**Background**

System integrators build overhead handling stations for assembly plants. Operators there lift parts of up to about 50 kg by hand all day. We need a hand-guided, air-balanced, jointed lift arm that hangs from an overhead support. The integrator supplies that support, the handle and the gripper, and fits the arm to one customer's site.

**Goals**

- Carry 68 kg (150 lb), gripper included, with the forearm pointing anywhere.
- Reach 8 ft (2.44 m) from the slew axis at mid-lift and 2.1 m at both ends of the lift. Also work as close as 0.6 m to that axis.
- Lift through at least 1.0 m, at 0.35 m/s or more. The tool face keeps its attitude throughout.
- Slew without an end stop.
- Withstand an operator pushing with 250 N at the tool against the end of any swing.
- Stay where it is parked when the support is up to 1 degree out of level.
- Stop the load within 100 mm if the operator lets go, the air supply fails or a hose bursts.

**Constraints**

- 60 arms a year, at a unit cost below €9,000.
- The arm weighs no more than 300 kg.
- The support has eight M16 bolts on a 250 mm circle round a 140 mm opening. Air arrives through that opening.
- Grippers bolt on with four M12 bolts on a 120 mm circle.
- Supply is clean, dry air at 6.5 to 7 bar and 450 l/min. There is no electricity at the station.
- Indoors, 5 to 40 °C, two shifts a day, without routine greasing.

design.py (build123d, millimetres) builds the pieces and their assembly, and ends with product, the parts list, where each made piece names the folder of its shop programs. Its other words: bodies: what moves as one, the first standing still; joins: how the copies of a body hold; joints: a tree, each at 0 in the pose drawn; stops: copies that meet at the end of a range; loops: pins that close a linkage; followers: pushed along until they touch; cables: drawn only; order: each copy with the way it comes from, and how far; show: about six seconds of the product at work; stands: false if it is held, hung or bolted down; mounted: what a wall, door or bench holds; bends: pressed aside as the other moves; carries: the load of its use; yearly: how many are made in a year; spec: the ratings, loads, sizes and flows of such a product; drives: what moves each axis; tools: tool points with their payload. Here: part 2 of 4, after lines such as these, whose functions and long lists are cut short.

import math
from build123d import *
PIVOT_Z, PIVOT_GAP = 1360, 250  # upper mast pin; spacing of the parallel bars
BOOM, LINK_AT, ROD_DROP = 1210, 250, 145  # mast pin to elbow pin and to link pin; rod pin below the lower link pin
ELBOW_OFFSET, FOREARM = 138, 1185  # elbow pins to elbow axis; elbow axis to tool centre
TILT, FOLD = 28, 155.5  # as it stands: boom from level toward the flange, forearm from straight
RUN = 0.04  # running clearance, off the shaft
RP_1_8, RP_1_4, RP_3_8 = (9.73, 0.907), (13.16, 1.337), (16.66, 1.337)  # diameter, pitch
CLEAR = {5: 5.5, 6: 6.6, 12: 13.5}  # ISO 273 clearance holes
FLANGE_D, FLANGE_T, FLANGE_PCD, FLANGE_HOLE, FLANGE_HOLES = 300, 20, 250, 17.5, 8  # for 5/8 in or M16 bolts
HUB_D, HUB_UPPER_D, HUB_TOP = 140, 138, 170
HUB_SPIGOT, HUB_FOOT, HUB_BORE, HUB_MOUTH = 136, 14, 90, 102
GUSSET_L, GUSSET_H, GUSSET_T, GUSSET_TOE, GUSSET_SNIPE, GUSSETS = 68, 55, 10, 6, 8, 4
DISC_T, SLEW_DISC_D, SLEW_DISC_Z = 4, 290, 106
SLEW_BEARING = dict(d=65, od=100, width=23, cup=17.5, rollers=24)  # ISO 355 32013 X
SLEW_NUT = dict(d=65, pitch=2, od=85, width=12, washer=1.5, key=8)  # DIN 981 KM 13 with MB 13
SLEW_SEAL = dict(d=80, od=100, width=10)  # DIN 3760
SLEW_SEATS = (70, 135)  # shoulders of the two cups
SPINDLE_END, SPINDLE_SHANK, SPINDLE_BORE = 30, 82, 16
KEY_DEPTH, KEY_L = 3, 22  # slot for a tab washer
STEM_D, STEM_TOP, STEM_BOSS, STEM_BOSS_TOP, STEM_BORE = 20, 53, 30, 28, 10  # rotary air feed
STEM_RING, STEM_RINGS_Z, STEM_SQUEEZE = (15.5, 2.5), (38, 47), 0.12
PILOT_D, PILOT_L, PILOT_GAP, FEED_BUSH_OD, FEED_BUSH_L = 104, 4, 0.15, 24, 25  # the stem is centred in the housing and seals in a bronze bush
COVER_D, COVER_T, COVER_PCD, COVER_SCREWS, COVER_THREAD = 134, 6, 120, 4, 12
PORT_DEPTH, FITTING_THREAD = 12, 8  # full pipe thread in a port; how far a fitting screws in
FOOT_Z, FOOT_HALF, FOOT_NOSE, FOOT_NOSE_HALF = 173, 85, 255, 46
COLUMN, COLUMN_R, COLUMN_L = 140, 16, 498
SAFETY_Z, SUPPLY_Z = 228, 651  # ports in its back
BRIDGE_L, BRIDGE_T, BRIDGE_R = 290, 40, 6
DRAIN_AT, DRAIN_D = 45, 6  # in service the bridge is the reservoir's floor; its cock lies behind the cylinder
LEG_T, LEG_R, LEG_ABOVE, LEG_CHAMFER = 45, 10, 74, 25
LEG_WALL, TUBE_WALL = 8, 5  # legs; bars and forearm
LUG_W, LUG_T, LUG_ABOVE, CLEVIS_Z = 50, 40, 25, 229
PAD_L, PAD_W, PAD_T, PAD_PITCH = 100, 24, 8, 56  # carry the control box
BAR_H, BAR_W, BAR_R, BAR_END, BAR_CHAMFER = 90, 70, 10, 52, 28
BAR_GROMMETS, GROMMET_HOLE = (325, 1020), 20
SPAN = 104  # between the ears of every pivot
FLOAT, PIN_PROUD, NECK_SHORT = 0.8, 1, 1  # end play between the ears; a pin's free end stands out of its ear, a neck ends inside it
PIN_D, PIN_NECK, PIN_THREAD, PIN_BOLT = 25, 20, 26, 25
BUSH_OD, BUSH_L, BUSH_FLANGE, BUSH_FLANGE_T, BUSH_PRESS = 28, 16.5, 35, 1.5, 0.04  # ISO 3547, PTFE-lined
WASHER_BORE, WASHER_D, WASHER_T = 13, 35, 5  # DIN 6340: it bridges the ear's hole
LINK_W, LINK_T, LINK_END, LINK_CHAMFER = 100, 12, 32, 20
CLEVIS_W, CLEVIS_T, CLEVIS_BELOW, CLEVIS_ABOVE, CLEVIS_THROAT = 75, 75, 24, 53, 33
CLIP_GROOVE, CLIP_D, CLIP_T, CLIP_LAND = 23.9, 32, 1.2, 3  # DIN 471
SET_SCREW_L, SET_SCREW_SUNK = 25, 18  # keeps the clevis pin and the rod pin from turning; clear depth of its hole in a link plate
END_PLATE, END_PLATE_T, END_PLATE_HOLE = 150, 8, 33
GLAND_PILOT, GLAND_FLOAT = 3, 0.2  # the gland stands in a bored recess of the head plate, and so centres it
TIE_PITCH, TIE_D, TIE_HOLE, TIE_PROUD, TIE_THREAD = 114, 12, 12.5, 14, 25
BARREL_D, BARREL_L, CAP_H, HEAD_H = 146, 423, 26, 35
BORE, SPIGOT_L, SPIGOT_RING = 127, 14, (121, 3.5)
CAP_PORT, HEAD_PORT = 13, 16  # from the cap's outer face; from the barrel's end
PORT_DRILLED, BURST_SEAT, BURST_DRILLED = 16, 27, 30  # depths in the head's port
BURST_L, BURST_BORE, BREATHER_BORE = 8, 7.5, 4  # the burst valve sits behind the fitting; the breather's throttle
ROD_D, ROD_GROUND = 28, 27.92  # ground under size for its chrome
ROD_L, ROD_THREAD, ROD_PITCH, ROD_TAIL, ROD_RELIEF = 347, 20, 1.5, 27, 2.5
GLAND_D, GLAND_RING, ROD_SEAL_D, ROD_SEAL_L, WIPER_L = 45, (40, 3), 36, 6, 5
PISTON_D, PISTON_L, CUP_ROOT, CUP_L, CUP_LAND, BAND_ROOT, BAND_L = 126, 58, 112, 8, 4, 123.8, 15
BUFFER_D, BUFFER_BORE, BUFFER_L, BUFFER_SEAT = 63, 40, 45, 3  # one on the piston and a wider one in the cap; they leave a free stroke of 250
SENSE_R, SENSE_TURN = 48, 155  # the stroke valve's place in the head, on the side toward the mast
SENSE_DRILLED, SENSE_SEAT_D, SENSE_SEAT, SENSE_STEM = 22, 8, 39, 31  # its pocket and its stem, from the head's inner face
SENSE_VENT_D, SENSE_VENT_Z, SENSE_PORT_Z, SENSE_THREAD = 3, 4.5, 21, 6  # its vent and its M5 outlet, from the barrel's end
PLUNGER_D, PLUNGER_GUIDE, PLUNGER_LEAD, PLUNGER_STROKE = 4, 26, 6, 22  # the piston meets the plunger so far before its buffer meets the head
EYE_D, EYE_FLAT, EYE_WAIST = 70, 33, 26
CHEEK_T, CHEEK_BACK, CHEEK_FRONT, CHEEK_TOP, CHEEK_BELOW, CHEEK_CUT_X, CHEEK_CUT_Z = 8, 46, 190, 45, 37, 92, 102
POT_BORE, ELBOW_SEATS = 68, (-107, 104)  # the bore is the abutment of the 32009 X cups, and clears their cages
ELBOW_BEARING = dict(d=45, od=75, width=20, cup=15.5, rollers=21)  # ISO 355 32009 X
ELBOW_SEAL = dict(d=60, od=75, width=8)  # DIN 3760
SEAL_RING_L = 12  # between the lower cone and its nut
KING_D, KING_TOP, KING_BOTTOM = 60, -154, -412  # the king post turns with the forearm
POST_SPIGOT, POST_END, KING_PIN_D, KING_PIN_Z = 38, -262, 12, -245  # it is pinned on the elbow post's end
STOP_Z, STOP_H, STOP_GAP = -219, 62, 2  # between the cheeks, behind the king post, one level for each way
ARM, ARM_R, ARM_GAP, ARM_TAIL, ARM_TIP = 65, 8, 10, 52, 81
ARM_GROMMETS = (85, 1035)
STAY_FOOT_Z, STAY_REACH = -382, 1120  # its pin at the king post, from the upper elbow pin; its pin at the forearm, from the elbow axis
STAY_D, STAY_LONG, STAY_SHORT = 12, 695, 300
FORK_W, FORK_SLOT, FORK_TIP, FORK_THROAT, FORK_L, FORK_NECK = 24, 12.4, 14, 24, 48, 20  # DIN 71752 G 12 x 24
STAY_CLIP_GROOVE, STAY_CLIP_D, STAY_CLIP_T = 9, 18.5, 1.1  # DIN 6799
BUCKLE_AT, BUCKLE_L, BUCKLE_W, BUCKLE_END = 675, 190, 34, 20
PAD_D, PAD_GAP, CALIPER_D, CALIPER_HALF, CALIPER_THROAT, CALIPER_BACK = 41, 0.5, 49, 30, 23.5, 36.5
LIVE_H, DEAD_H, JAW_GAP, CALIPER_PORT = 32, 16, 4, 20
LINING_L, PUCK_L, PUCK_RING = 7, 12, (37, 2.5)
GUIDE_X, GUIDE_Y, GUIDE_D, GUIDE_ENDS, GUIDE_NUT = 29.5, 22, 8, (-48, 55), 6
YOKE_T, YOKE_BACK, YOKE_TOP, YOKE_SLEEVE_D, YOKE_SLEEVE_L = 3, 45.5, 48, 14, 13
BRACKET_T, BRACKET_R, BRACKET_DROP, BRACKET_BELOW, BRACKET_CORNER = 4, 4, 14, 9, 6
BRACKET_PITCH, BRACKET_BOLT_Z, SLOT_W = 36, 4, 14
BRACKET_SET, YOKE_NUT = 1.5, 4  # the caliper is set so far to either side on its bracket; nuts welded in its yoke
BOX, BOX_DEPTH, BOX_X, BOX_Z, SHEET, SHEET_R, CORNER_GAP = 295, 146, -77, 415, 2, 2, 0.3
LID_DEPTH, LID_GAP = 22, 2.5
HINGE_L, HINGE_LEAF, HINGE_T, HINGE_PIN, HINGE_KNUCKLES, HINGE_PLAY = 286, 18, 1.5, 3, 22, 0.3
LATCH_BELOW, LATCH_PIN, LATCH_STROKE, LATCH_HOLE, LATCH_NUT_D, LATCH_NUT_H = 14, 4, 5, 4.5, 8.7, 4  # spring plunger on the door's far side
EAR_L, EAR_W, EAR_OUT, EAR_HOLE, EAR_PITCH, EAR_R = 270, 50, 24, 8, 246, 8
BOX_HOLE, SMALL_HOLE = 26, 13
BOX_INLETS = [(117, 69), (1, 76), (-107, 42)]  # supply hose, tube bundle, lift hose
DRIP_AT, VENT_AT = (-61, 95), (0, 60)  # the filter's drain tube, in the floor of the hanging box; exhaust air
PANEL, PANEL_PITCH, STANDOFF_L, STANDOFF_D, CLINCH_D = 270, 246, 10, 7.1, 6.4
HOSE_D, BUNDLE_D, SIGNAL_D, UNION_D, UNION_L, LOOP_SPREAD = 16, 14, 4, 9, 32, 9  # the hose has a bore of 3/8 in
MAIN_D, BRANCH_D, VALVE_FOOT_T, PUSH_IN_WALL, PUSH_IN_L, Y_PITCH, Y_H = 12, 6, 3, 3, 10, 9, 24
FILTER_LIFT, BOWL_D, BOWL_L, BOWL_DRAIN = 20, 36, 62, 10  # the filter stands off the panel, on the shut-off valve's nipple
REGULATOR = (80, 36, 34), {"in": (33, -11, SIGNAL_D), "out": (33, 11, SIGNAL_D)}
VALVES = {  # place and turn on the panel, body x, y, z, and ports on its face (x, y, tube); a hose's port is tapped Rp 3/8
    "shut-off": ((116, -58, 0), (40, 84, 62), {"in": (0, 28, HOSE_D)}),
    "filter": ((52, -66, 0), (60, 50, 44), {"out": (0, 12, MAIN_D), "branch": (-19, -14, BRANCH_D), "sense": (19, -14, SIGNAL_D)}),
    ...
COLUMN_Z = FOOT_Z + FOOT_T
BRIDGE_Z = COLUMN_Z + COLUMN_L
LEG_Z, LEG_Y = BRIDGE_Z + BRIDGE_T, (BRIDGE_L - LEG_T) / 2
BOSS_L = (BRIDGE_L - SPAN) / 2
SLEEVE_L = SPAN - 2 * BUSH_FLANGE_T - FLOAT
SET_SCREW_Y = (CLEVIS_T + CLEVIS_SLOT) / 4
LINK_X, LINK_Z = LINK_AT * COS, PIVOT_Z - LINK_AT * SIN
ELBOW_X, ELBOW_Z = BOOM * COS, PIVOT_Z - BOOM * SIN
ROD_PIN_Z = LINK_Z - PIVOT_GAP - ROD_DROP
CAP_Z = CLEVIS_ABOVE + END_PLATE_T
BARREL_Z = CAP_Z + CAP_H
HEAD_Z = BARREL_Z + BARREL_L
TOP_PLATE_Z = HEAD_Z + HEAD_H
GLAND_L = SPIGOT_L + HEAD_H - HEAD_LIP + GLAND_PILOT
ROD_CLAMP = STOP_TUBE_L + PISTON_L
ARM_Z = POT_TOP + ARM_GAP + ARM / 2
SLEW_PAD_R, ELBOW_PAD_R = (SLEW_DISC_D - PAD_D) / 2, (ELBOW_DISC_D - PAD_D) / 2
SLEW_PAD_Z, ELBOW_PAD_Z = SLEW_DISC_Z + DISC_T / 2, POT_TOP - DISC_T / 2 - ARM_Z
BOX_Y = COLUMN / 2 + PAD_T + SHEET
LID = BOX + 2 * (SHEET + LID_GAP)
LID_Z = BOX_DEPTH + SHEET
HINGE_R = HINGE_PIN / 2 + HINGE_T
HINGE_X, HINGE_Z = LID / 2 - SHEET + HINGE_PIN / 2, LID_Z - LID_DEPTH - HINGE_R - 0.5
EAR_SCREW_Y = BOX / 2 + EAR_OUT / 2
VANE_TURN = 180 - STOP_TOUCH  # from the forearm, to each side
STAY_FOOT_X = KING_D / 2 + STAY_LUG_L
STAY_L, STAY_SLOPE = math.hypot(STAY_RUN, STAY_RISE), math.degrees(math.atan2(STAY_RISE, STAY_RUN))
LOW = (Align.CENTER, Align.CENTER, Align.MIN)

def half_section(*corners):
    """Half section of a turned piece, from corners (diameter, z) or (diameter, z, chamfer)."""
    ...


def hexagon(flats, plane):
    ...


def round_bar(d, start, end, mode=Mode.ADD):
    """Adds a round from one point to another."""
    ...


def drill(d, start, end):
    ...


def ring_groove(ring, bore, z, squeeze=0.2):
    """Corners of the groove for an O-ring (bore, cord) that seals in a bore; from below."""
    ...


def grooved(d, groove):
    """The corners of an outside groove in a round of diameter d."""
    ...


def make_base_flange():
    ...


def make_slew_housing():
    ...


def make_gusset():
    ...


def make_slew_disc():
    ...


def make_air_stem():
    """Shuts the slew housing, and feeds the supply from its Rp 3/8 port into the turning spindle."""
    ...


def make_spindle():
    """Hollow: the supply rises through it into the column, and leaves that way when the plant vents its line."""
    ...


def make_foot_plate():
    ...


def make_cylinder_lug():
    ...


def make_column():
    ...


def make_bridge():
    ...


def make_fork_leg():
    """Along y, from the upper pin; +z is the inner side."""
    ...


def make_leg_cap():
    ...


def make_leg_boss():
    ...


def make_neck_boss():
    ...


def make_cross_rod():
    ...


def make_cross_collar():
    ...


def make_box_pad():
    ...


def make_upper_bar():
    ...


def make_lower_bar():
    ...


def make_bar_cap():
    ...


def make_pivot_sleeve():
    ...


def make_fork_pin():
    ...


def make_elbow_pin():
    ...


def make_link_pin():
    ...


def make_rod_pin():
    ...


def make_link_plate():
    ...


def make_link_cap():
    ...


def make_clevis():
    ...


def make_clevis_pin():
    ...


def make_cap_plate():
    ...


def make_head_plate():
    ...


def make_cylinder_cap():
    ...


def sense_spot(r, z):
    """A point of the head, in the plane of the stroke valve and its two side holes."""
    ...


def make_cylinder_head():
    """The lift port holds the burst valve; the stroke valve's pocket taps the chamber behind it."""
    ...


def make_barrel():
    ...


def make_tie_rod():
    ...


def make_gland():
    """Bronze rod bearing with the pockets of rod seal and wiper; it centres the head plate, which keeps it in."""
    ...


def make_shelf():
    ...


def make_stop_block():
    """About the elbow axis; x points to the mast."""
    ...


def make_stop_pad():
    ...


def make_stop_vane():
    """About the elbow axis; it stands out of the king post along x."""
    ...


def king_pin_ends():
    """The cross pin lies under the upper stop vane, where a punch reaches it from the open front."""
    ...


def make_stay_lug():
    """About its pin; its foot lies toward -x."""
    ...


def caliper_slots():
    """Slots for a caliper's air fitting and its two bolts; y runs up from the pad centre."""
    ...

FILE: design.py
def make_slew_bracket():
    """Hangs from the foot plate at y = 0."""
    pad = FOOT_Z - SLEW_PAD_Z
    with BuildPart() as part:
        with BuildSketch() as plate:
            Rectangle(ARM, pad + BRACKET_BELOW, align=(Align.CENTER, Align.MAX))
            fillet(plate.vertices().group_by(Axis.Y)[0], BRACKET_CORNER)
            with Locations((0, -pad)):
                add(caliper_slots(), mode=Mode.SUBTRACT)
        extrude(amount=BRACKET_T)
    return part.part


# ================================================================ control box
def tray(size, depth):
    """A square pan, folded from one blank, with open corners for welding."""
    flat, wall = size - 2 * (SHEET + SHEET_R), size - 2 * (SHEET + CORNER_GAP)
    with BuildPart() as part:
        for plane in (Plane.XZ, Plane.YZ):
            with BuildSketch(plane):
                with BuildLine():
                    FilletPolyline((-size / 2, depth), (-size / 2, 0), (size / 2, 0), (size / 2, depth), radius=SHEET + SHEET_R)
                    offset(amount=SHEET, side=Side.LEFT)
                make_face()
            extrude(amount=flat / 2, both=True)
        with Locations((0, 0, SHEET + SHEET_R + 1)), PolarLocations((size - SHEET) / 2, 4):
            Box(SHEET, wall, depth - SHEET - SHEET_R - 1, align=LOW)
    return part.part


def make_box_body():
    with BuildPart() as part:
        add(tray(BOX, BOX_DEPTH))
        with GridLocations(PANEL_PITCH, PANEL_PITCH, 2, 2):
            Hole(STANDOFF_D / 2)
        for (x, z), d in [*((spot, BOX_HOLE) for spot in BOX_INLETS), (DRIP_AT, SMALL_HOLE)]:
            drill(d, (x, 0, z), (x, BOX, z))
        drill(SMALL_HOLE, (VENT_AT[0], 0, VENT_AT[1]), (VENT_AT[0], -BOX, VENT_AT[1]))  # exhaust air leaves here
        drill(LATCH_HOLE, (0, 0, LID_Z - LATCH_BELOW), (-BOX, 0, LID_Z - LATCH_BELOW))
    return part.part


def make_box_lid():
    with BuildPart() as part:
        add(tray(LID, LID_DEPTH))
        drill(LATCH_NUT_D, (0, 0, LATCH_BELOW), (-LID, 0, LATCH_BELOW))
    return part.part


def make_box_ear():
    """From the line of its holes; +y points away from the box."""
    with BuildPart() as part:
        with BuildSketch() as strip:
            with Locations((0, (EAR_OUT - EAR_W) / 2)):
                Rectangle(EAR_L, EAR_W)
            fillet(strip.vertices().group_by(Axis.Y)[-1], EAR_R)
        extrude(amount=SHEET)
        with GridLocations(EAR_PITCH, 0, 2, 1):
            Hole(EAR_HOLE / 2)
        with Locations((BOX_X, 0)), GridLocations(PAD_PITCH, 0, 2, 1):
            Hole(CLEAR[6] / 2)
    return part.part


def valve_feet(name):
    """The two screws of a valve, from its middle: beyond its longer sides' ends. The filter has none."""
    w, h, _ = VALVES[name][1]
    return [(way * (w / 2 + 8), 0) if w >= h else (0, way * (h / 2 + 8)) for way in (-1, 1) if name != "filter"]


def on_panel(name):
    x, y, turn = VALVES[name][0]
    return Location((x, y, FILTER_LIFT if name == "filter" else 0), turn)


VALVE_SCREWS = [tuple((on_panel(name) * Pos(*foot)).position)[:2] for name in VALVES for foot in valve_feet(name)]


def make_valve_panel():
    with BuildPart() as part:
        with BuildSketch():
            RectangleRounded(PANEL + 10, PANEL, 6)
        extrude(amount=SHEET)
        with GridLocations(PANEL_PITCH, PANEL_PITCH, 2, 2):
            Hole(CLEAR[5] / 2)
        with Locations(*VALVE_SCREWS):
            Hole(CLINCH_D / 2)
    return part.part


# ================================================================ bought: fasteners, bearings, seals
HEX = {6: (10, 4, 5.2), 8: (13, 5.3, GUIDE_NUT), 12: (18, 7.5, 10.8), 20: (30, 12.5, 18)}  # across flats, head, nut
PLAIN_WASHER, SPRING_WASHER, THIN_NUT = (6.4, 12, 1.6), (12.2, 21.1, 2.5), 6  # ISO 7089 M6; DIN 127 B 12; ISO 4035 M12


def hex_head(flats, height):
    extrude(hexagon(flats, Plane.XY), height)
    edge = flats * 0.062
    revolve(half_section((0, 0), (flats, 0), (flats * 1.156, edge), (flats * 1.156, height - edge), (flats, height), (0, height)), Axis.Z, mode=Mode.INTERSECT)


def shank(d, length):
    revolve(half_section((0, 0), (0, -length), (d, -length, 0.6), (d, 0)), Axis.Z)


def make_hex_bolt(d, length):
    with BuildPart() as part:
        hex_head(*HEX[d][:2])
        shank(d, length)
    return part.part


def make_hex_nut(d, height=None):
    with BuildPart() as part:
        hex_head(HEX[d][0], height or HEX[d][2])
        Hole(d / 2)
    return part.part


def make_insert_nut(d):
    """ISO 10511."""
    flats, _, height = HEX[d]
    with BuildPart() as part:
        hex_head(flats, height)
        revolve(half_section((0, height), (0.94 * flats, height), (0.8 * flats, 1.2 * d), (0, 1.2 * d)), Axis.Z)
        Hole(d / 2)
    return part.part


def make_spring_washer():
    with BuildPart() as part:
        add(make_ring(*SPRING_WASHER))
        Box(SPRING_WASHER[1], 1, 2 * SPRING_WASHER[2], align=(Align.MIN, Align.CENTER, Align.CENTER), mode=Mode.SUBTRACT)
    return part.part


def make_button_screw(d, length):
    head, height, key = {5: (9.5, 2.75, 3), 6: (10.5, 3.3, 4)}[d]  # ISO 7380
    with BuildPart() as part:
        revolve(half_section((0, 0), (head, 0), (head, 0.15 * height), (0.9 * head, 0.4 * height), (0.45 * head, height), (0, height)), Axis.Z)
        shank(d, length)
        extrude(hexagon(key, Plane.XY.offset(height)), -0.55 * height, mode=Mode.SUBTRACT)
    return part.part


def make_ring(bore, d, length):
    with BuildPart() as part:
        Cylinder(d / 2, length, align=LOW)
        Hole(bore / 2)
    return part.part


def make_clinch_nut(d, hole, body, height):
    with BuildPart() as part:
        revolve(half_section((d, -0.9), (hole, -0.9), (hole, 0), (body, 0), (body, height), (d, height)), Axis.Z)
    return part.part


def make_o_ring(bore, cord):
    with BuildPart() as part:
        Torus((bore + cord) / 2, cord / 2)
    return part.part


def make_bush():
    """From under its flange."""
    d = BUSH_OD + BUSH_PRESS
    with BuildPart() as part:
        revolve(half_section((PIN_D, BUSH_FLANGE_T - BUSH_L, 0.5), (d, BUSH_FLANGE_T - BUSH_L, 0.5), (d, 0), (BUSH_FLANGE, 0), (BUSH_FLANGE, BUSH_FLANGE_T, 0.5), (PIN_D, BUSH_FLANGE_T, 0.5)), Axis.Z)
    return part.part


def make_feed_bush():
    d = FEED_BUSH_OD + BUSH_PRESS
    with BuildPart() as part:
        revolve(half_section((STEM_D, 0, 1), (d, 0), (d, FEED_BUSH_L, 0.5), (STEM_D, FEED_BUSH_L)), Axis.Z)
    return part.part


def make_spring_pin():
    with BuildPart() as part:
        revolve(half_section((KING_PIN_D - 5, 0), (KING_PIN_D, 0, 1), (KING_PIN_D, KING_D, 1), (KING_PIN_D - 5, KING_D)), Axis.Z)
        Box(KING_PIN_D, 1.5, KING_D, align=(Align.MIN, Align.CENTER, Align.MIN), mode=Mode.SUBTRACT)
    return part.part


def make_circlip():
    with BuildPart() as part:
        with BuildSketch():
            with Locations((-0.8, 0)):
                Circle(CLIP_D / 2 - 0.8)
            with Locations((CLIP_D / 2 - 1.5, 0)):
                RectangleRounded(6, 12, 2)
                with GridLocations(0, 7, 1, 2):
                    Circle(1, mode=Mode.SUBTRACT)
                Rectangle(8, 2, mode=Mode.SUBTRACT)
            Circle(CLIP_GROOVE / 2, mode=Mode.SUBTRACT)
        extrude(amount=CLIP_T)
    return part.part


def make_set_screw():
    with BuildPart() as part:
        shank(6, SET_SCREW_L)
        extrude(hexagon(3, Plane.XY), -3.5, mode=Mode.SUBTRACT)
    return part.part


RACE = math.tan(math.radians(15))  # slope of a tapered bearing's cup


def race_d(bearing):
    return bearing["od"] - 4 - 2 * RACE * bearing["cup"]


def make_bearing_cup(bearing):
    """Its thick face, which bears on the housing's shoulder, lies on z = 0."""
    od, width = bearing["od"], bearing["cup"]
    with BuildPart() as part:
        revolve(half_section((race_d(bearing), 0), (od, 0, 1), (od, width, 0.5), (od - 4, width)), Axis.Z)
    return part.part


def make_bearing_cone(bearing):
    """Inner ring with its rollers."""
    d, width, small = bearing["d"], bearing["width"], race_d(bearing)
    roller, length = (small - d) / 2 - 3, bearing["cup"] - 2
    track = small - 2 * roller
    with BuildPart() as part:
        revolve(half_section((d, 0, 0.5), (track + 1, 0), (track + 1 + 2 * RACE * bearing["cup"], bearing["cup"]), (d + 16, bearing["cup"] + 1), (d + 16, width), (d, width, 1)), Axis.Z)
        with PolarLocations(small / 2 + RACE * 0.8 - 0.02, bearing["rollers"]), Locations(Location((0, 0, 0.8), (0, 15, 0))), Locations((-roller / 2, 0, 0)):
            Cylinder(roller / 2, length, align=LOW)
    return part.part


def make_lock_nut(nut):
    """Hangs from z = 0."""
    with BuildPart() as part:
        revolve(half_section((nut["d"], 0), (nut["od"], 0, 3), (nut["od"], -nut["width"], 0.5), (nut["d"], -nut["width"])), Axis.Z)
        with PolarLocations(nut["od"] / 2, 4):
            Box(6, nut["key"], 2 * nut["width"], mode=Mode.SUBTRACT)
    return part.part


def make_tab_washer(nut):
    """Hangs from z = 0; its inner tab lies in the shaft's slot, and one outer tab is bent into the nut's."""
    t, r = nut["washer"], nut["od"] / 2
    with BuildPart() as part:
        with BuildSketch():
            Circle(r - 3)
            with PolarLocations(r - 2, 16, 22.5, 360):
                Rectangle(6, nut["key"] - 1)
            with Locations((r - 1.5 + t, 0)):
                Rectangle(3, nut["key"], mode=Mode.SUBTRACT)
            Circle(nut["d"] / 2 + 0.2, mode=Mode.SUBTRACT)
            with Locations((nut["d"] / 2, 0)):
                Rectangle(2 * KEY_DEPTH - 1, nut["key"] - 0.2)
        extrude(amount=-t)
        with Locations((r - 2.8, 0, 0)):
            Box(t, nut["key"] - 1, 7, align=(Align.MIN, Align.CENTER, Align.MAX))
    return part.part


def make_shaft_seal(seal):
    """Hangs from z = 0."""
    d, od, w = seal["d"], seal["od"], seal["width"]
    with BuildPart() as part:
        revolve(half_section((d + 2, 0), (od, 0), (od, -w, 0.5), (od - 3, -w), (od - 3, -2), (d + 5, -2), (d + 4, 2 - w), (d, 2 - w), (d, 3 - w)), Axis.Z)
    return part.part


def make_lip_seal(bore, d, length):
    """U-cup as fitted, open toward +z."""
    lip = (d - bore) / 4
    with BuildPart() as part:
        revolve(half_section((bore + 0.6, 0), (d - 0.6, 0), (d, length - 2), (d, length - 0.5), (d - lip, length - 0.5), ((d + bore) / 2, length / 2),
                             (bore + lip, length - 0.5), (bore, length - 0.5), (bore, length - 2)), Axis.Z)
    return part.part


def make_wiper():
    d = ROD_GROUND
    with BuildPart() as part:
        revolve(half_section((d + 2, 0), (ROD_SEAL_D, 0), (ROD_SEAL_D, WIPER_L), (d + 3, WIPER_L), (d + 1.5, WIPER_L + 3), (d, WIPER_L + 3), (d, WIPER_L + 1.5)), Axis.Z)
    return part.part


def make_guide_band():
    with BuildPart() as part:
        add(make_ring(BAND_ROOT, BORE - 0.1, BAND_L - 0.2))
        with Locations((BORE / 2, 0)):
            Box(10, 2, 2 * BAND_L, mode=Mode.SUBTRACT)
    return part.part


def make_grommet(hole, wall, bore):
    """Its collar lies on z = 0."""
    with BuildPart() as part:
        revolve(half_section((bore, 4, 0.5), (hole + 6, 4, 1.5), (hole + 6, 0), (hole, 0), (hole, -wall), (hole + 2.5, -wall), (hole, -wall - 2.5), (bore, -wall - 2.5)), Axis.Z)
    return part.part


# ================================================================ bought: fittings of the stay
def make_stay_yoke():
    """About its pin, which lies along y; the rod screws in from +z."""
    crown = FORK_THROAT + FORK_W / 4
    with BuildPart() as part:
        with BuildSketch(Plane.XZ) as side:
            with Locations((0, (crown - FORK_TIP) / 2)):
                Rectangle(FORK_W, crown + FORK_TIP)
            fillet(side.vertices().group_by(Axis.Y)[0], FORK_W / 2 - 1)
        extrude(amount=FORK_W / 2, both=True)
        round_bar(FORK_NECK, (0, 0, crown), (0, 0, FORK_L))
        Box(FORK_W, FORK_SLOT, 2 * FORK_THROAT, mode=Mode.SUBTRACT)
        drill(STAY_D, (0, -FORK_W, 0), (0, FORK_W, 0))
        drill(STAY_D, (0, 0, FORK_THROAT), (0, 0, FORK_L))
    return part.part


def make_stay_pin():
    """From under its head."""
    d, near = STAY_D - 0.05, -FORK_W - 0.2
    groove = [(STAY_CLIP_GROOVE, near - STAY_CLIP_T - 0.05), (STAY_CLIP_GROOVE, near)]
    with BuildPart() as part:
        revolve(half_section((0, near - 4), (d, near - 4, 1), *grooved(d, groove), (d, 0), (STAY_D + 5, 0), (STAY_D + 5, 3, 1), (0, 3)), Axis.Z)
    return part.part


def make_stay_clip():
    with BuildPart() as part:
        add(make_ring(STAY_CLIP_GROOVE, STAY_CLIP_D, STAY_CLIP_T))
        Box(STAY_CLIP_D, 0.85 * STAY_CLIP_GROOVE, 2 * STAY_CLIP_T, align=(Align.MIN, Align.CENTER, Align.CENTER), mode=Mode.SUBTRACT)
    return part.part


def make_turnbuckle():
    with BuildPart() as part:
        with BuildSketch(Plane.YZ), Locations((0, BUCKLE_L / 2)):
            SlotOverall(BUCKLE_L - BUCKLE_END / 2, BUCKLE_W, rotation=90)
        extrude(amount=STAY_D / 2, both=True)
        for z in (0, BUCKLE_L - BUCKLE_END):
            round_bar(FORK_NECK, (0, 0, z), (0, 0, z + BUCKLE_END))
        with BuildSketch(Plane.YZ), Locations((0, BUCKLE_L / 2)):
            RectangleRounded(FORK_NECK + 1, BUCKLE_L - 2 * BUCKLE_END, 4)
        extrude(amount=STAY_D, both=True, mode=Mode.SUBTRACT)
        Hole(STAY_D / 2)
    return part.part


# ================================================================ bought: hinge and latch of the door
def hinge_leaf(way, face):
    """About the pin, which lies along y. The leaf runs toward way x z, with its inner face at x = -face, and has every second knuckle."""
    pitch = HINGE_L / HINGE_KNUCKLES
    with BuildPart() as part:
        with BuildSketch(Plane.XZ):
            Circle(HINGE_R)
            with Locations((HINGE_T / 2 - face, way * HINGE_LEAF / 2)):
                Rectangle(HINGE_T, HINGE_LEAF)
            Circle((HINGE_PIN + (0.1 if way > 0 else -0.04)) / 2, mode=Mode.SUBTRACT)  # the fixed leaf grips the pin
        extrude(amount=HINGE_L / 2, both=True)
        with Locations((0, way * pitch / 2)), GridLocations(0, 2 * pitch, 1, HINGE_KNUCKLES // 2):
            Box(4 * HINGE_R, pitch + HINGE_PLAY, 2 * (HINGE_R + HINGE_PLAY), mode=Mode.SUBTRACT)
    return part.part


def make_box_leaf():
    return hinge_leaf(-1, HINGE_X - BOX / 2)


def make_door_leaf():
    return hinge_leaf(1, HINGE_R)


def make_hinge_pin():
    with BuildPart() as part:
        Cylinder(HINGE_PIN / 2, HINGE_L)
        chamfer(part.edges().filter_by(GeomType.CIRCLE), 0.5)
    return part.part


LATCH_NOSE, LATCH_TOP = LATCH_NUT_H + SHEET + 1, 14

def make_latch_body():
    """From the face of its nut; its spring is left out."""
    with BuildPart() as part:
        extrude(hexagon(10, Plane.XY), LATCH_TOP)
        round_bar(6, (0, 0, -LATCH_NOSE), (0, 0, 0))
        Hole(LATCH_PIN / 2 + 0.05)
        drill(7, (0, 0, 3), (0, 0, 5 + LATCH_STROKE))
    return part.part


def make_latch_pin():
    tip, knob = -LATCH_NOSE - LATCH_STROKE, LATCH_TOP + 10
    with BuildPart() as part:
        revolve(half_section((0, tip), (LATCH_PIN, tip, 0.4), *grooved(LATCH_PIN, [(6.8, 3), (6.8, 5)]), (LATCH_PIN, LATCH_TOP), (9, LATCH_TOP), (9, knob - 4),
                             (16, knob - 4, 1), (16, knob, 1), (0, knob)), Axis.Z)
    return part.part


# ================================================================ bought: air fittings, which screw in toward -z
ELBOW_RISE, ELBOW_REACH, PUSH_RISE, PUSH_REACH = 22, 62, 22, 16
SENSE_RISE, SENSE_SHANK = 8, 4


def make_hose_elbow():
    """Elbow with a crimped hose end, which points along +x."""
    with BuildPart() as part:
        round_bar(RP_3_8[0], (0, 0, -FITTING_THREAD), (0, 0, 3))
        extrude(hexagon(19, Plane.XY.offset(3)), 8)
        round_bar(17, (0, 0, 11), (0, 0, ELBOW_RISE))
        with Locations((0, 0, ELBOW_RISE)):
            Sphere(9.5)
        round_bar(16, (0, 0, ELBOW_RISE), (ELBOW_REACH, 0, ELBOW_RISE))
        extrude(hexagon(19, Plane((16, 0, ELBOW_RISE), x_dir=(0, 1, 0), z_dir=(1, 0, 0))), 14)
        round_bar(20, (34, 0, ELBOW_RISE), (ELBOW_REACH, 0, ELBOW_RISE))
        drill(10, (0, 0, -FITTING_THREAD), (0, 0, ELBOW_RISE + 5.5))
        drill(9, (0, 0, ELBOW_RISE), (ELBOW_REACH, 0, ELBOW_RISE))
    return part.part


def make_push_elbow():
    with BuildPart() as part:
        round_bar(RP_1_8[0], (0, 0, -6), (0, 0, 1))
        extrude(hexagon(11, Plane.XY.offset(1)), 4)
        round_bar(10, (0, 0, 5), (0, 0, PUSH_RISE + 6))
        round_bar(9, (0, 0, PUSH_RISE), (PUSH_REACH, 0, PUSH_RISE))
        drill(5, (0, 0, -6), (0, 0, PUSH_RISE + 3))
        drill(4, (0, 0, PUSH_RISE), (PUSH_REACH, 0, PUSH_RISE))
    return part.part


def make_sense_elbow():
    with BuildPart() as part:
        round_bar(5, (0, 0, -SENSE_SHANK), (0, 0, 0))
        extrude(hexagon(8, Plane.XY), 3)
        round_bar(7, (0, 0, 3), (0, 0, SENSE_RISE + 5))
        round_bar(8, (0, 0, SENSE_RISE), (PUSH_REACH, 0, SENSE_RISE))
        drill(2.5, (0, 0, -SENSE_SHANK), (0, 0, SENSE_RISE + 3))
        drill(SIGNAL_D, (0, 0, SENSE_RISE), (PUSH_REACH, 0, SENSE_RISE))
    return part.part


def make_stroke_valve():
    """From the head's inner face; its stem seals between vent and outlet. Spring, poppet and seals are left out."""
    with BuildPart() as part:
        round_bar(10, (0, 0, -PLUNGER_GUIDE), (0, 0, 0))
        extrude(hexagon(14, Plane.XY.offset(-2)), -6)
        round_bar(RP_1_4[0], (0, 0, -2), (0, 0, FITTING_THREAD))
        revolve(half_section((0, FITTING_THREAD), (SENSE_SEAT_D, FITTING_THREAD), (SENSE_SEAT_D, SENSE_STEM, 0.5), (0, SENSE_STEM)), Axis.Z)
        drill(PLUNGER_D + 0.1, (0, 0, -PLUNGER_GUIDE), (0, 0, 0))
        drill(PLUNGER_D + 2.1, (0, 0, 6 - PLUNGER_GUIDE), (0, 0, 8 - PLUNGER_GUIDE + PLUNGER_STROKE))
    return part.part


def make_stroke_plunger():
    tip, collar = -BUFFER_L - PLUNGER_LEAD, 6 - PLUNGER_GUIDE
    with BuildPart() as part:
        revolve(half_section((0, tip), (PLUNGER_D, tip, 0.5), (PLUNGER_D, collar), (PLUNGER_D + 2, collar), (PLUNGER_D + 2, collar + 2), (0, collar + 2)), Axis.Z)
    return part.part


def make_safety_valve():
    with BuildPart() as part:
        round_bar(RP_1_4[0], (0, 0, -FITTING_THREAD), (0, 0, 6))
        extrude(hexagon(17, Plane.XY.offset(6)), 8)
        round_bar(16, (0, 0, 14), (0, 0, 34))
        round_bar(4, (0, 0, 34), (0, 0, 44))
        with Locations((8, 0, 40)):
            Torus(8, 0.9)
        drill(4, (0, -10, 19), (0, 10, 19))
        drill(6, (0, 0, -FITTING_THREAD), (0, 0, 8))
    return part.part


def make_burst_valve():
    """Screw-in valve with a slot for a screwdriver; its poppet is left out."""
    with BuildPart() as part:
        round_bar(RP_1_4[0], (0, 0, -BURST_L), (0, 0, 0))
        Hole(BURST_BORE / 2)
        Box(RP_1_4[0], 1.5, 3, mode=Mode.SUBTRACT)
    return part.part


def make_drain_cock():
    with BuildPart() as part:
        round_bar(RP_1_8[0], (0, 0, -6), (0, 0, 2))
        extrude(hexagon(11, Plane.XY.offset(2)), 7)
        round_bar(7, (0, 0, 9), (0, 0, 20))
        with Locations((0, 0, 13)):
            Box(24, 2, 7, align=LOW)  # wings
        Hole(1.5)
    return part.part


def make_tube_union():
    with BuildPart() as part:
        end = [(UNION_D, UNION_L / 2 - 3, 0.5), (UNION_D - 2, UNION_L / 2 - 3), (UNION_D - 2, UNION_L / 2 - 1.5), (UNION_D, UNION_L / 2 - 1.5), (UNION_D, UNION_L / 2), (SIGNAL_D, UNION_L / 2)]
        revolve(half_section(*[(c[0], -c[1], *c[2:]) for c in end[::-1]], *end), Axis.Z)
    return part.part


def make_breather():
    with BuildPart() as part:
        round_bar(RP_3_8[0], (0, 0, -FITTING_THREAD), (0, 0, 6))
        extrude(hexagon(19, Plane.XY.offset(6)), 7)
        revolve(half_section((0, 13), (16, 13), (12, 32, 1), (0, 32)), Axis.Z)
        drill(BREATHER_BORE, (0, 0, -FITTING_THREAD), (0, 0, 0))
        drill(8, (0, 0, 0), (0, 0, 28))
        for z in (18, 24):
            drill(3, (0, -10, z), (0, 10, z))
    return part.part


# ================================================================ bought: floating air caliper
def caliper_half(height, way):
    with BuildPart() as part:
        with BuildSketch(Plane.XY.offset(way * JAW_GAP)):
            Circle(CALIPER_D / 2)
            with Locations((CALIPER_BACK / 2, 0)):
                Rectangle(CALIPER_BACK, CALIPER_D - 12)
        extrude(amount=way * (height - JAW_GAP))
        with BuildSketch():
            with Locations(((CALIPER_THROAT + CALIPER_BACK) / 2, 0)):
                RectangleRounded(CALIPER_BACK - CALIPER_THROAT, 2 * CALIPER_HALF, 4)
        extrude(amount=way * height)
        with Locations((GUIDE_X, 0)), GridLocations(0, 2 * GUIDE_Y, 1, 2):
            Hole(GUIDE_D / 2)
    return part.part


LINING_Z = DISC_T / 2 + PAD_GAP
PUCK_Z = LINING_Z + LINING_L


def make_caliper_live_half():
    with BuildPart() as part:
        add(caliper_half(LIVE_H, 1))
        drill(PAD_D + 0.1, (0, 0, 0), (0, 0, PUCK_Z + PUCK_L))
        drill(PAD_D - 8, (0, 0, 0), (0, 0, PUCK_Z + PUCK_L + 4))
        drill(RP_1_8[0], (CALIPER_BACK, 0, CALIPER_PORT), (CALIPER_BACK - 8, 0, CALIPER_PORT))
        drill(3, (CALIPER_BACK, 0, CALIPER_PORT + 3), (0, 0, CALIPER_PORT + 3))
    return part.part


def make_caliper_dead_half():
    with BuildPart() as part:
        add(caliper_half(DEAD_H, -1))
        drill(PAD_D, (0, 0, 0), (0, 0, -PUCK_Z))
    return part.part


def make_caliper_piston():
    with BuildPart() as part:
        revolve(half_section((0, 0), (PAD_D, 0), *grooved(PAD_D, ring_groove(PUCK_RING, PAD_D, PUCK_L / 2)), (PAD_D, PUCK_L, 0.5), (0, PUCK_L)), Axis.Z)
    return part.part


def make_brake_pad():
    with BuildPart() as part:
        Cylinder(PAD_D / 2, LINING_L, align=LOW)
    return part.part


def make_caliper_guide():
    """Through bolt; its plain ends slide in the yoke."""
    with BuildPart() as part:
        revolve(half_section((0, GUIDE_ENDS[0]), (GUIDE_D, GUIDE_ENDS[0], 2), (GUIDE_D, GUIDE_ENDS[1], 1), (0, GUIDE_ENDS[1])), Axis.Z)
        extrude(hexagon(HEX[GUIDE_D][0], Plane.XY.offset(LIVE_H)), GUIDE_NUT)
    return part.part


def make_caliper_yoke():
    bottom, tip = -DEAD_H - GUIDE_NUT - YOKE_T, GUIDE_X - 9
    with BuildPart() as part:
        with BuildSketch(Plane.XZ):
            with BuildLine():
                FilletPolyline((tip, bottom), (YOKE_BACK, bottom), (YOKE_BACK, YOKE_TOP), (tip, YOKE_TOP), radius=YOKE_T + 2)
                offset(amount=YOKE_T, side=Side.LEFT)
            make_face()
        extrude(amount=CALIPER_HALF + 1, both=True)
        with Locations((GUIDE_X, 0, bottom)), GridLocations(0, 2 * GUIDE_Y, 1, 2):
            Cylinder(YOKE_SLEEVE_D / 2, YOKE_SLEEVE_L, align=(Align.CENTER, Align.CENTER, Align.MAX))
        with Locations((GUIDE_X, 0)), GridLocations(0, 2 * GUIDE_Y, 1, 2):
            Hole(GUIDE_D / 2 + 0.05)
        with BuildSketch(Plane.YZ.offset(YOKE_BACK)):
            with Locations((0, CALIPER_PORT + 5)):
                SlotCenterToCenter(10, SLOT_W, rotation=90)
        extrude(amount=-YOKE_T, mode=Mode.SUBTRACT)
        with Locations(Plane.YZ.offset(YOKE_BACK - YOKE_T - YOKE_NUT)), Locations((0, BRACKET_BOLT_Z)), GridLocations(BRACKET_PITCH, 0, 2, 1):
            Cylinder(5.5, YOKE_NUT, align=LOW)
            Cylinder(3, YOKE_NUT + YOKE_T, align=LOW, mode=Mode.SUBTRACT)
    return part.part


# ================================================================ bought: valves, each on its foot, with push-in ports for tubes
def valve_body(name):
    _, (w, h, height), ports = VALVES[name]
    with BuildPart() as part:
        with BuildSketch():
            RectangleRounded(w, h, 3)
        extrude(amount=height)
        if valve_feet(name):
            with BuildSketch():
                SlotCenterToCenter(max(w, h) + 16, 14, rotation=0 if w >= h else 90)
            extrude(amount=VALVE_FOOT_T)
            with Locations(*valve_feet(name)):
                Hole(CLEAR[5] / 2)
        for x, y, tube in ports.values():
            if tube == HOSE_D:
                drill(RP_3_8[0], (x, y, height), (x, y, height - PORT_DEPTH))
            else:
                round_bar(tube + 2 * PUSH_IN_WALL, (x, y, height), (x, y, height + PUSH_IN_L))
                drill(tube, (x, y, height), (x, y, height + PUSH_IN_L))
    return part.part


FILTER_INLET = Vector(VALVES["filter"][1][0] / 2, 0, VALVES["filter"][1][2] / 2)
FILTER_DRAIN = Vector(0, VALVES["filter"][1][1] / 2 + BOWL_L + BOWL_DRAIN, FILTER_INLET.Z)
NIPPLE_SEAT = (on_panel("shut-off").inverse() * on_panel("filter") * Pos(FILTER_INLET)).position


def make_shut_off_valve():
    w, h, height = VALVES["shut-off"][1]
    side, knob = Vector(-w / 2, NIPPLE_SEAT.Y, NIPPLE_SEAT.Z), 15 - h / 2
    with BuildPart() as part:
        add(valve_body("shut-off"))
        round_bar(RP_3_8[0], side, NIPPLE_SEAT - Vector(FITTING_THREAD, 0, 0))  # nipple
        extrude(hexagon(19, Plane(side, x_dir=(0, 1, 0), z_dir=(-1, 0, 0))), 8)
        round_bar(10, (0, 1, height), (0, 1, height + 6))
        round_bar(26, (0, 1, height + 6), (0, 1, height + 18))  # gauge
        with Locations((0, knob, height)):
            Cylinder(12, 12, align=LOW)
            Box(24, 6, 30, align=LOW)  # handle
        drill(8, (0, knob - 3, height + 21), (0, knob + 3, height + 21))  # for a padlock
    return part.part


def make_filter_regulator():
    w, h, height = VALVES["filter"][1]
    with BuildPart() as part:
        add(valve_body("filter"))
        drill(RP_3_8[0], FILTER_INLET, FILTER_INLET - Vector(PORT_DEPTH, 0, 0))
        round_bar(BOWL_D, (0, h / 2, height / 2), (0, h / 2 + BOWL_L, height / 2))  # bowl; it points down in service
        round_bar(BRANCH_D + 2 * PUSH_IN_WALL, (0, h / 2 + BOWL_L, height / 2), FILTER_DRAIN)
        drill(BRANCH_D, (0, h / 2 + BOWL_L, height / 2), FILTER_DRAIN)
        round_bar(34, (0, -h / 2, height / 2), (0, -h / 2 - 16, height / 2))  # bonnet
        round_bar(28, (0, -h / 2 - 16, height / 2), (0, -h / 2 - 42, height / 2))  # knob
    return part.part


def make_balance_regulator():
    """Knob and gauge face the door."""
    height, knob, gauge = REGULATOR[0][2], -22, 12
    with BuildPart() as part:
        add(valve_body("empty"))
        for d, x, start, end in ((34, knob, 0, 14), (10, knob, 14, 22), (26, knob, 22, 36), (10, gauge, 0, 12), (26, gauge, 12, 24)):
            round_bar(d, (x, 0, height + start), (x, 0, height + end))
    return part.part


def valve_with_button(name):
    """Between its two ports stands a button, or the knob that sets it."""
    height = VALVES[name][1][2]
    with BuildPart() as part:
        add(valve_body(name))
        round_bar(8, (0, 0, height), (0, 0, height + 14))
    return part.part


def make_check_valve():
    return valve_with_button("check")


def make_release_timer():
    return valve_with_button("timer")


def make_pilot_monitor():
    return valve_body("monitor")


def make_selector_valve():
    return valve_body("selector")


def make_brake_valve():
    return valve_body("brake")


def make_release_valve():
    return valve_body("release")


def make_booster():
    w, h, height = VALVES["booster"][1]
    with BuildPart() as part:
        add(valve_body("booster"))
        round_bar(28, (0, 0, height), (0, 0, height + 5))  # dome
        round_bar(18, (0, h / 2, height / 2), (0, h / 2 + 22, height / 2))  # silencer
    return part.part


def make_lock_valve():
    return valve_body("lock")


def make_manifold():
    return valve_body("manifold")


def make_plug_in_y():
    """Its stem plugs into a push-in port whose mouth is at z = 0."""
    with BuildPart() as part:
        round_bar(SIGNAL_D, (0, 0, -PUSH_IN_L), (0, 0, 4))
        with BuildSketch(Plane.XY.offset(4)):
            SlotCenterToCenter(Y_PITCH, SIGNAL_D + 2 * PUSH_IN_WALL, rotation=90)
        extrude(amount=Y_H - 4)
        with Locations((0, 0, Y_H)), GridLocations(0, Y_PITCH, 1, 2):
            Hole(SIGNAL_D / 2, PUSH_IN_L)
    return part.part


# ================================================================ places
SIDES = (-1, 1)
FLIP, UPRIGHT = Rot(180, 0, 0), Rot(90, 0, 0)  # upright: a plate's y points up, its thickness toward -y
UPPER_BAR, LOWER_BAR = (Location((0, 0, z), (0, TILT, 0)) for z in (PIVOT_Z, PIVOT_Z - PIVOT_GAP))
FORK_PIVOTS, LINK_PIVOTS, ELBOW_PIVOTS = ([Pos(x, 0, z - drop) for drop in (0, PIVOT_GAP)] for x, z in ((0, PIVOT_Z), (LINK_X, LINK_Z), (ELBOW_X, ELBOW_Z)))
SLEEVES = [bar * Pos(x, 0, 0) for bar in (UPPER_BAR, LOWER_BAR) for x in (0, LINK_AT, BOOM)]
CYLINDER, ROD_EYE = Pos(LINK_X, 0, CLEVIS_Z), Pos(LINK_X, 0, ROD_PIN_Z)
ROD = ROD_EYE * Pos(0, 0, -EYE_FLAT - ROD_L)
PISTON = ROD * Pos(0, 0, -ROD_CLAMP)
GLAND = CYLINDER * Pos(0, 0, TOP_PLATE_Z + GLAND_PILOT - GLAND_L)
STROKE_VALVE = CYLINDER * Pos(sense_spot(SENSE_R, HEAD_Z - SPIGOT_L))
SENSE_PORT = CYLINDER * Location(Plane(sense_spot(BARREL_D / 2, HEAD_Z + SENSE_PORT_Z), x_dir=(0, 0, -1), z_dir=sense_spot(1, 0)))
ELBOW = Pos(ELBOW_X + ELBOW_OFFSET, 0, ELBOW_Z)
STOP = ELBOW * Pos(0, 0, STOP_Z) * Rot(0, 0, 180)
STOP_LEVELS = [STOP * turn * Pos(0, 0, -(STOP_H + STOP_GAP) / 2) for turn in (Location(), FLIP)]
POST = ELBOW * Rot(0, 0, FOLD)
FORE = POST * Pos(0, 0, ARM_Z)
TOOL = FORE * Pos(FOREARM, 0, ARM / 2)
VANES = [POST * Rot(0, 0, -side * VANE_TURN) * Pos(0, 0, STOP_Z + side * (STOP_H + STOP_GAP) / 2) for side in SIDES]
KING_PIN = POST * Location(Plane(king_pin_ends()[0], x_dir=(0, 0, 1), z_dir=Vector(king_pin_ends()[1]) - Vector(king_pin_ends()[0])))
STAY = POST * Pos(STAY_FOOT_X, 0, STAY_FOOT_Z) * Rot(0, 90 - STAY_SLOPE, 0)
STAY_ENDS = [STAY, STAY * Pos(0, 0, STAY_L) * Rot(0, 180, 0)]
STAY_PINS = [end * Pos(0, -FORK_W / 2, 0) * UPRIGHT for end in STAY_ENDS]
CALIPERS = [Pos(SLEW_PAD_R, 0, SLEW_PAD_Z), FORE * Rot(0, 0, 180) * Pos(ELBOW_PAD_R, 0, ELBOW_PAD_Z)]
CONTROLS = Location(Plane((BOX_X, BOX_Y, BOX_Z), x_dir=(-1, 0, 0), z_dir=(0, 1, 0)))
DOOR = CONTROLS * Pos(0, 0, LID_Z) * FLIP
HINGE = CONTROLS * Pos(HINGE_X, 0, HINGE_Z)
LATCH = DOOR * Pos(-LID / 2 - LATCH_NUT_H, 0, LATCH_BELOW) * Rot(0, -90, 0)
PANEL_FACE = CONTROLS * Pos(0, 0, STANDOFF_L + SHEET)
SUPPLY_PORT = Location(Plane((-COLUMN / 2, 0, SUPPLY_Z), x_dir=(0, math.cos(math.radians(15)), -math.sin(math.radians(15))), z_dir=(-1, 0, 0)))
LIFT_PORT = CYLINDER * Location(Plane((BARREL_D / 2, 0, HEAD_Z + HEAD_PORT), x_dir=(0, math.cos(math.radians(15)), -math.sin(math.radians(15))), z_dir=(1, 0, 0)))
BRAKE_PORTS = [caliper * Location(Plane((CALIPER_BACK, 0, CALIPER_PORT), x_dir=(0, side, 0), z_dir=(1, 0, 0))) for side, caliper in zip(SIDES, CALIPERS)]
TUBE_GROMMETS = [UPPER_BAR * Pos(x, 0, BAR_H / 2) for x in BAR_GROMMETS] + [FORE * Pos(x, 0, ARM / 2) for x in ARM_GROMMETS]
BOX_GROMMETS = [CONTROLS * Pos(x, BOX / 2, z) * Rot(-90, 0, 0) for x, z in BOX_INLETS]
DRIP_GROMMET = CONTROLS * Pos(DRIP_AT[0], BOX / 2, DRIP_AT[1]) * Rot(-90, 0, 0)
TIES = [CYLINDER * spot for spot in GridLocations(TIE_PITCH, TIE_PITCH, 2, 2).locations]
STANDOFFS = [CONTROLS * spot for spot in GridLocations(PANEL_PITCH, PANEL_PITCH, 2, 2).locations]
BOX_SCREWS = [Pos(x * PAD_PITCH / 2, BOX_Y, BOX_Z + z * EAR_SCREW_Y) * Rot(-90, 0, 0) for z in SIDES for x in SIDES]
BRAKE_BOLTS = [caliper * Pos(YOKE_BACK + BRACKET_T, y * BRACKET_PITCH / 2, BRACKET_BOLT_Z) * Rot(0, 90, 0) for caliper in CALIPERS for y in SIDES]


def out(side, y):
    """On a pivot's axis, y from the middle, facing outward on that side."""
    return Pos(0, side * y, 0) * Rot(-90 * side, 0, 0)


def heading(at, toward):
    return Location(Plane(at, x_dir=Vector(toward).cross(Vector(0, 1, 0)), z_dir=toward))


def valve_place(name):
    return PANEL_FACE * on_panel(name)


def port_place(valve, name):
    (_, _, height), ports = VALVES[valve][1:]
    x, y, tube = ports[name]
    return valve_place(valve) * Pos(x, y, height + (0 if tube == HOSE_D else PUSH_IN_L))


VALVE_ELBOWS = [port_place(*port) * Rot(0, 0, 90) for port in (("shut-off", "in"), ("lock", "out"))]
Y_PORTS = [("brake", "out"), ("check", "out"), ("selector", "unload")]
LOOP_IN, LOOP_LOW, LOOP_OUT = heading((1110, -122, 832), (1, 0.1, -0.15)), heading((1176, -118, 834), (1, 0, 0.2)), heading((1236, -117, 872), (0.55, 0.1, 0.8))
UNIONS = {k: LOOP_LOW * Rot(0, 0, 60 * k) * Pos(LOOP_SPREAD, 0, 0) for k in (1, 4)}  # splices in two tubes of the elbow loop
PIN_ENDS = [pivot * out(side, SPAN / 2 + ear + (proud if side < 0 else 0))
            for pivots, ear, proud in ((FORK_PIVOTS, BOSS_L, PIN_PROUD), (LINK_PIVOTS, LINK_T, 0), (ELBOW_PIVOTS, CHEEK_T, PIN_PROUD)) for pivot in pivots for side in SIDES]
SET_SCREWS = [CYLINDER * Pos((PIN_D - RUN) / 2 + SET_SCREW_L, SET_SCREW_Y, 0) * Rot(0, 90, 0),
              *[ROD_EYE * Pos(-(PIN_D - RUN) / 2 - SET_SCREW_L, side * (SPAN + LINK_T) / 2, 0) * Rot(0, -90, 0) for side in SIDES]]
BUSHES = [place * out(side, length / 2) for place, length in [*((s, SLEEVE_L) for s in SLEEVES), (ROD_EYE, SLEEVE_L), (CYLINDER, LUG_T)] for side in SIDES]
SLEW_BEARINGS = [Pos(0, 0, SLEW_SEATS[0]) * FLIP, Pos(0, 0, SLEW_SEATS[1])]
ELBOW_BEARINGS = [ELBOW * Pos(0, 0, ELBOW_SEATS[0]) * FLIP, ELBOW * Pos(0, 0, ELBOW_SEATS[1])]
SLEW_LOCK, ELBOW_LOCK = Pos(0, 0, SLEW_SEATS[0] - SLEW_BEARING["width"]), POST * Pos(0, 0, ELBOW_SEATS[0] - ELBOW_BEARING["width"] - SEAL_RING_L)

if __name__ == "__main__":
    gusset, leg, leg_cap, boss, collar, pad = make_gusset(), make_fork_leg(), make_leg_cap(), make_leg_boss(), make_cross_collar(), make_box_pad()
    bar_cap, sleeve, bush, link_plate, link_cap = make_bar_cap(), make_pivot_sleeve(), make_bush(), make_link_plate(), make_link_cap()
    fork_pin, link_pin, elbow_pin = make_fork_pin(), make_link_pin(), make_elbow_pin()
    pivot_washer, pivot_bolt = make_ring(WASHER_BORE, WASHER_D, WASHER_T), make_hex_bolt(12, PIN_BOLT)
    tie_rod, m12_nut, circlip, piston_seal = make_tie_rod(), make_hex_nut(12), make_circlip(), make_lip_seal(CUP_ROOT, BORE, CUP_L)
    shelf, stop_block, stop_pad, stop_vane, ear = make_shelf(), make_stop_block(), make_stop_pad(), make_stop_vane(), make_box_ear()
    neck_boss, set_screw, plug_in_y, elbow_seal = make_neck_boss(), make_set_screw(), make_plug_in_y(), make_shaft_seal(ELBOW_SEAL)
    stay_lug, stay_yoke, stay_pin, stay_clip, thin_nut = make_stay_lug(), make_stay_yoke(), make_stay_pin(), make_stay_clip(), make_hex_nut(STAY_D, THIN_NUT)
    slew_cup, slew_cone, elbow_cup, elbow_cone = (make(size) for size in (SLEW_BEARING, ELBOW_BEARING) for make in (make_bearing_cup, make_bearing_cone))
    stem_ring, barrel_ring, puck_ring = make_o_ring(*STEM_RING), make_o_ring(*SPIGOT_RING), make_o_ring(*PUCK_RING)
    live, dead, puck, lining, guide, yoke = make_caliper_live_half(), make_caliper_dead_half(), make_caliper_piston(), make_brake_pad(), make_caliper_guide(), make_caliper_yoke()
    m6_washer, m12_washer, brake_bolt, box_bolt = make_ring(*PLAIN_WASHER), make_spring_washer(), make_hex_bolt(6, 12), make_hex_bolt(6, 10)
    m5_screw, cover_screw = make_button_screw(5, 8), make_button_screw(6, 16)
    tool_screw, tool_bolt, clinch_nut, standoff = make_hex_bolt(12, 20), make_hex_bolt(12, 30), make_clinch_nut(5, CLINCH_D, 8.7, 2), make_ring(5, STANDOFF_D, STANDOFF_L)
    tube_grommet, hose_grommet = make_grommet(GROMMET_HOLE, TUBE_WALL, BUNDLE_D + 1), make_grommet(BOX_HOLE, SHEET, HOSE_D)
    guide_nut, hose_elbow, push_elbow, regulator, union = make_hex_nut(GUIDE_D), make_hose_elbow(), make_push_elbow(), make_balance_regulator(), make_tube_union()
    assembly = Compound(children=[
        Location() * make_base_flange(),  # Base flange-1
        Location() * make_slew_housing(),  # Slew housing-1
        *[spot * Pos(0, GUSSET_T / 2, FLANGE_T) * UPRIGHT * gusset for spot in PolarLocations(HUB_D / 2, GUSSETS, 180 / FLANGE_HOLES).locations],  # Gusset
        Pos(0, 0, SLEW_DISC_Z) * make_slew_disc(),  # Slew disc-1
        *[place * slew_cup for place in SLEW_BEARINGS],  # Slew bearing cup
        *[place * slew_cone for place in SLEW_BEARINGS],  # Slew bearing cone
        Pos(0, 0, HUB_TOP) * make_shaft_seal(SLEW_SEAL),  # Slew seal-1
        SLEW_LOCK * make_tab_washer(SLEW_NUT),  # Slew tab washer-1
        SLEW_LOCK * Pos(0, 0, -SLEW_NUT["washer"]) * make_lock_nut(SLEW_NUT),  # Slew nut-1
        Location() * make_air_stem(),  # Air stem-1
        *[Pos(0, 0, z) * stem_ring for z in STEM_RINGS_Z],  # Stem O-ring
        *[spot * Pos(0, 0, HUB_FOOT - COVER_T) * FLIP * cover_screw for spot in PolarLocations(COVER_PCD / 2, COVER_SCREWS, 45).locations],  # Cover screw
        Location() * make_spindle(),  # Spindle-1
        Pos(0, 0, SPINDLE_END) * make_feed_bush(),  # Feed bush-1
        Pos(0, 0, FOOT_Z) * make_foot_plate(),  # Foot plate-1
        CYLINDER * UPRIGHT * make_cylinder_lug(),  # Cylinder lug-1
        Location(Plane.YZ.offset(SLEW_PAD_R + YOKE_BACK)) * Pos(0, FOOT_Z, 0) * make_slew_bracket(),  # Slew bracket-1
        Pos(0, 0, COLUMN_Z) * make_column(),  # Column-1
        *[Pos(0, COLUMN / 2 + PAD_T, BOX_Z + z * EAR_SCREW_Y) * UPRIGHT * pad for z in SIDES],  # Box pad
        Pos(0, 0, BRIDGE_Z + BRIDGE_T / 2) * make_bridge(),  # Bridge-1
        Pos(COLUMN / 2, DRAIN_AT, BRIDGE_Z + BRIDGE_T / 2) * Rot(0, 90, 0) * make_drain_cock(),  # Drain cock-1

        *[Pos(0, side * LEG_Y, PIVOT_Z) * Rot(0, 0, 90 - 90 * side) * UPRIGHT * leg for side in SIDES],  # Fork leg
        *[Pos(0, side * LEG_Y, PIVOT_Z + LEG_ABOVE) * FLIP * leg_cap for side in SIDES],  # Leg cap
        *[pivot * out(-1, SPAN / 2) * boss for pivot in FORK_PIVOTS],  # Leg boss
        *[pivot * out(1, SPAN / 2) * neck_boss for pivot in FORK_PIVOTS],  # Neck boss
        Pos(0, 0, PIVOT_Z - PIVOT_GAP / 2) * UPRIGHT * make_cross_rod(),  # Cross rod-1
        *[Pos(0, 0, PIVOT_Z - PIVOT_GAP / 2) * out(side, LEG_Y - LEG_T / 2) * FLIP * collar for side in SIDES],  # Cross collar
        Pos(-COLUMN / 2, 0, SAFETY_Z) * Rot(0, -90, 0) * Rot(0, 0, 180) * make_safety_valve(),  # Safety valve-1
        *[place * hose_elbow for place in (SUPPLY_PORT, LIFT_PORT, *VALVE_ELBOWS)],  # Hose elbow
        UPPER_BAR * make_upper_bar(),  # Upper bar-1
        LOWER_BAR * make_lower_bar(),  # Lower bar-1
        *[bar * Pos(x, 0, 0) * Rot(0, turn, 0) * bar_cap for bar in (UPPER_BAR, LOWER_BAR) for x, turn in ((-BAR_END, 90), (BOOM + BAR_END, -90))],  # Bar cap
        *[place * UPRIGHT * sleeve for place in SLEEVES],  # Pivot sleeve
        *[place * bush for place in BUSHES],  # Bush
        *[pivot * out(1, 0) * fork_pin for pivot in FORK_PIVOTS],  # Fork pin
        *[pivot * UPRIGHT * link_pin for pivot in LINK_PIVOTS],  # Link pin
        *[pivot * out(1, 0) * elbow_pin for pivot in ELBOW_PIVOTS],  # Elbow pin
        *[place * pivot_washer for place in PIN_ENDS],  # Pivot washer
        *[place * Pos(0, 0, WASHER_T) * pivot_bolt for place in PIN_ENDS],  # Pivot bolt
        *[LINK_PIVOTS[0] * Pos(0, side * (SPAN + LINK_T) / 2 + LINK_T / 2, 0) * UPRIGHT * link_plate for side in SIDES],  # Link plate
        *[ROD_EYE * out(side, SPAN / 2 + LINK_T) * link_cap for side in SIDES],  # Link cap
        ROD_EYE * UPRIGHT * make_rod_pin(),  # Rod pin-1
        CYLINDER * make_clevis(),  # Clevis-1
        CYLINDER * UPRIGHT * make_clevis_pin(),  # Clevis pin-1
        *[CYLINDER * Rot(0, 90, 0) * out(side, CLEVIS_T / 2 + 0.2) * circlip for side in SIDES],  # Circlip
        *[place * set_screw for place in SET_SCREWS],  # Set screw
        CYLINDER * Pos(0, 0, CLEVIS_ABOVE) * make_cap_plate(),  # Cap plate-1
        CYLINDER * Pos(0, 0, CAP_Z) * make_cylinder_cap(),  # Cylinder cap-1
        CYLINDER * Pos(0, 0, BARREL_Z) * make_barrel(),  # Barrel-1
        CYLINDER * Pos(0, 0, HEAD_Z) * make_cylinder_head(),  # Cylinder head-1
        CYLINDER * Pos(0, 0, TOP_PLATE_Z) * make_head_plate(),  # Head plate-1
        *[CYLINDER * Pos(0, 0, z) * barrel_ring for z in (BARREL_Z + SPIGOT_L / 2, HEAD_Z - SPIGOT_L / 2)],  # Barrel O-ring
        *[tie * Pos(0, 0, CLEVIS_ABOVE - TIE_PROUD) * tie_rod for tie in TIES],  # Tie rod
        *[tie * end * m12_nut for end in (Pos(0, 0, CLEVIS_ABOVE) * FLIP, Pos(0, 0, TOP_PLATE_Z + END_PLATE_T)) for tie in TIES],  # Tie nut
        GLAND * make_gland(),  # Gland-1
        GLAND * Pos(0, 0, GLAND_L / 3) * make_o_ring(*GLAND_RING),  # Gland O-ring-1
        GLAND * Pos(0, 0, ROD_SEAL_L) * FLIP * make_lip_seal(ROD_GROUND, ROD_SEAL_D, ROD_SEAL_L),  # Rod seal-1
        GLAND * Pos(0, 0, GLAND_L - WIPER_L) * make_wiper(),  # Wiper-1
        CYLINDER * Pos(BARREL_D / 2, 0, CAP_Z + CAP_PORT) * Rot(0, 90, 0) * make_breather(),  # Breather-1
        LIFT_PORT * Pos(0, 0, -PORT_DRILLED - 0.5) * make_burst_valve(),  # Burst valve-1
        STROKE_VALVE * make_stroke_valve(),  # Stroke valve-1
        STROKE_VALVE * make_stroke_plunger(),  # Stroke plunger-1
        SENSE_PORT * make_sense_elbow(),  # Sense elbow-1
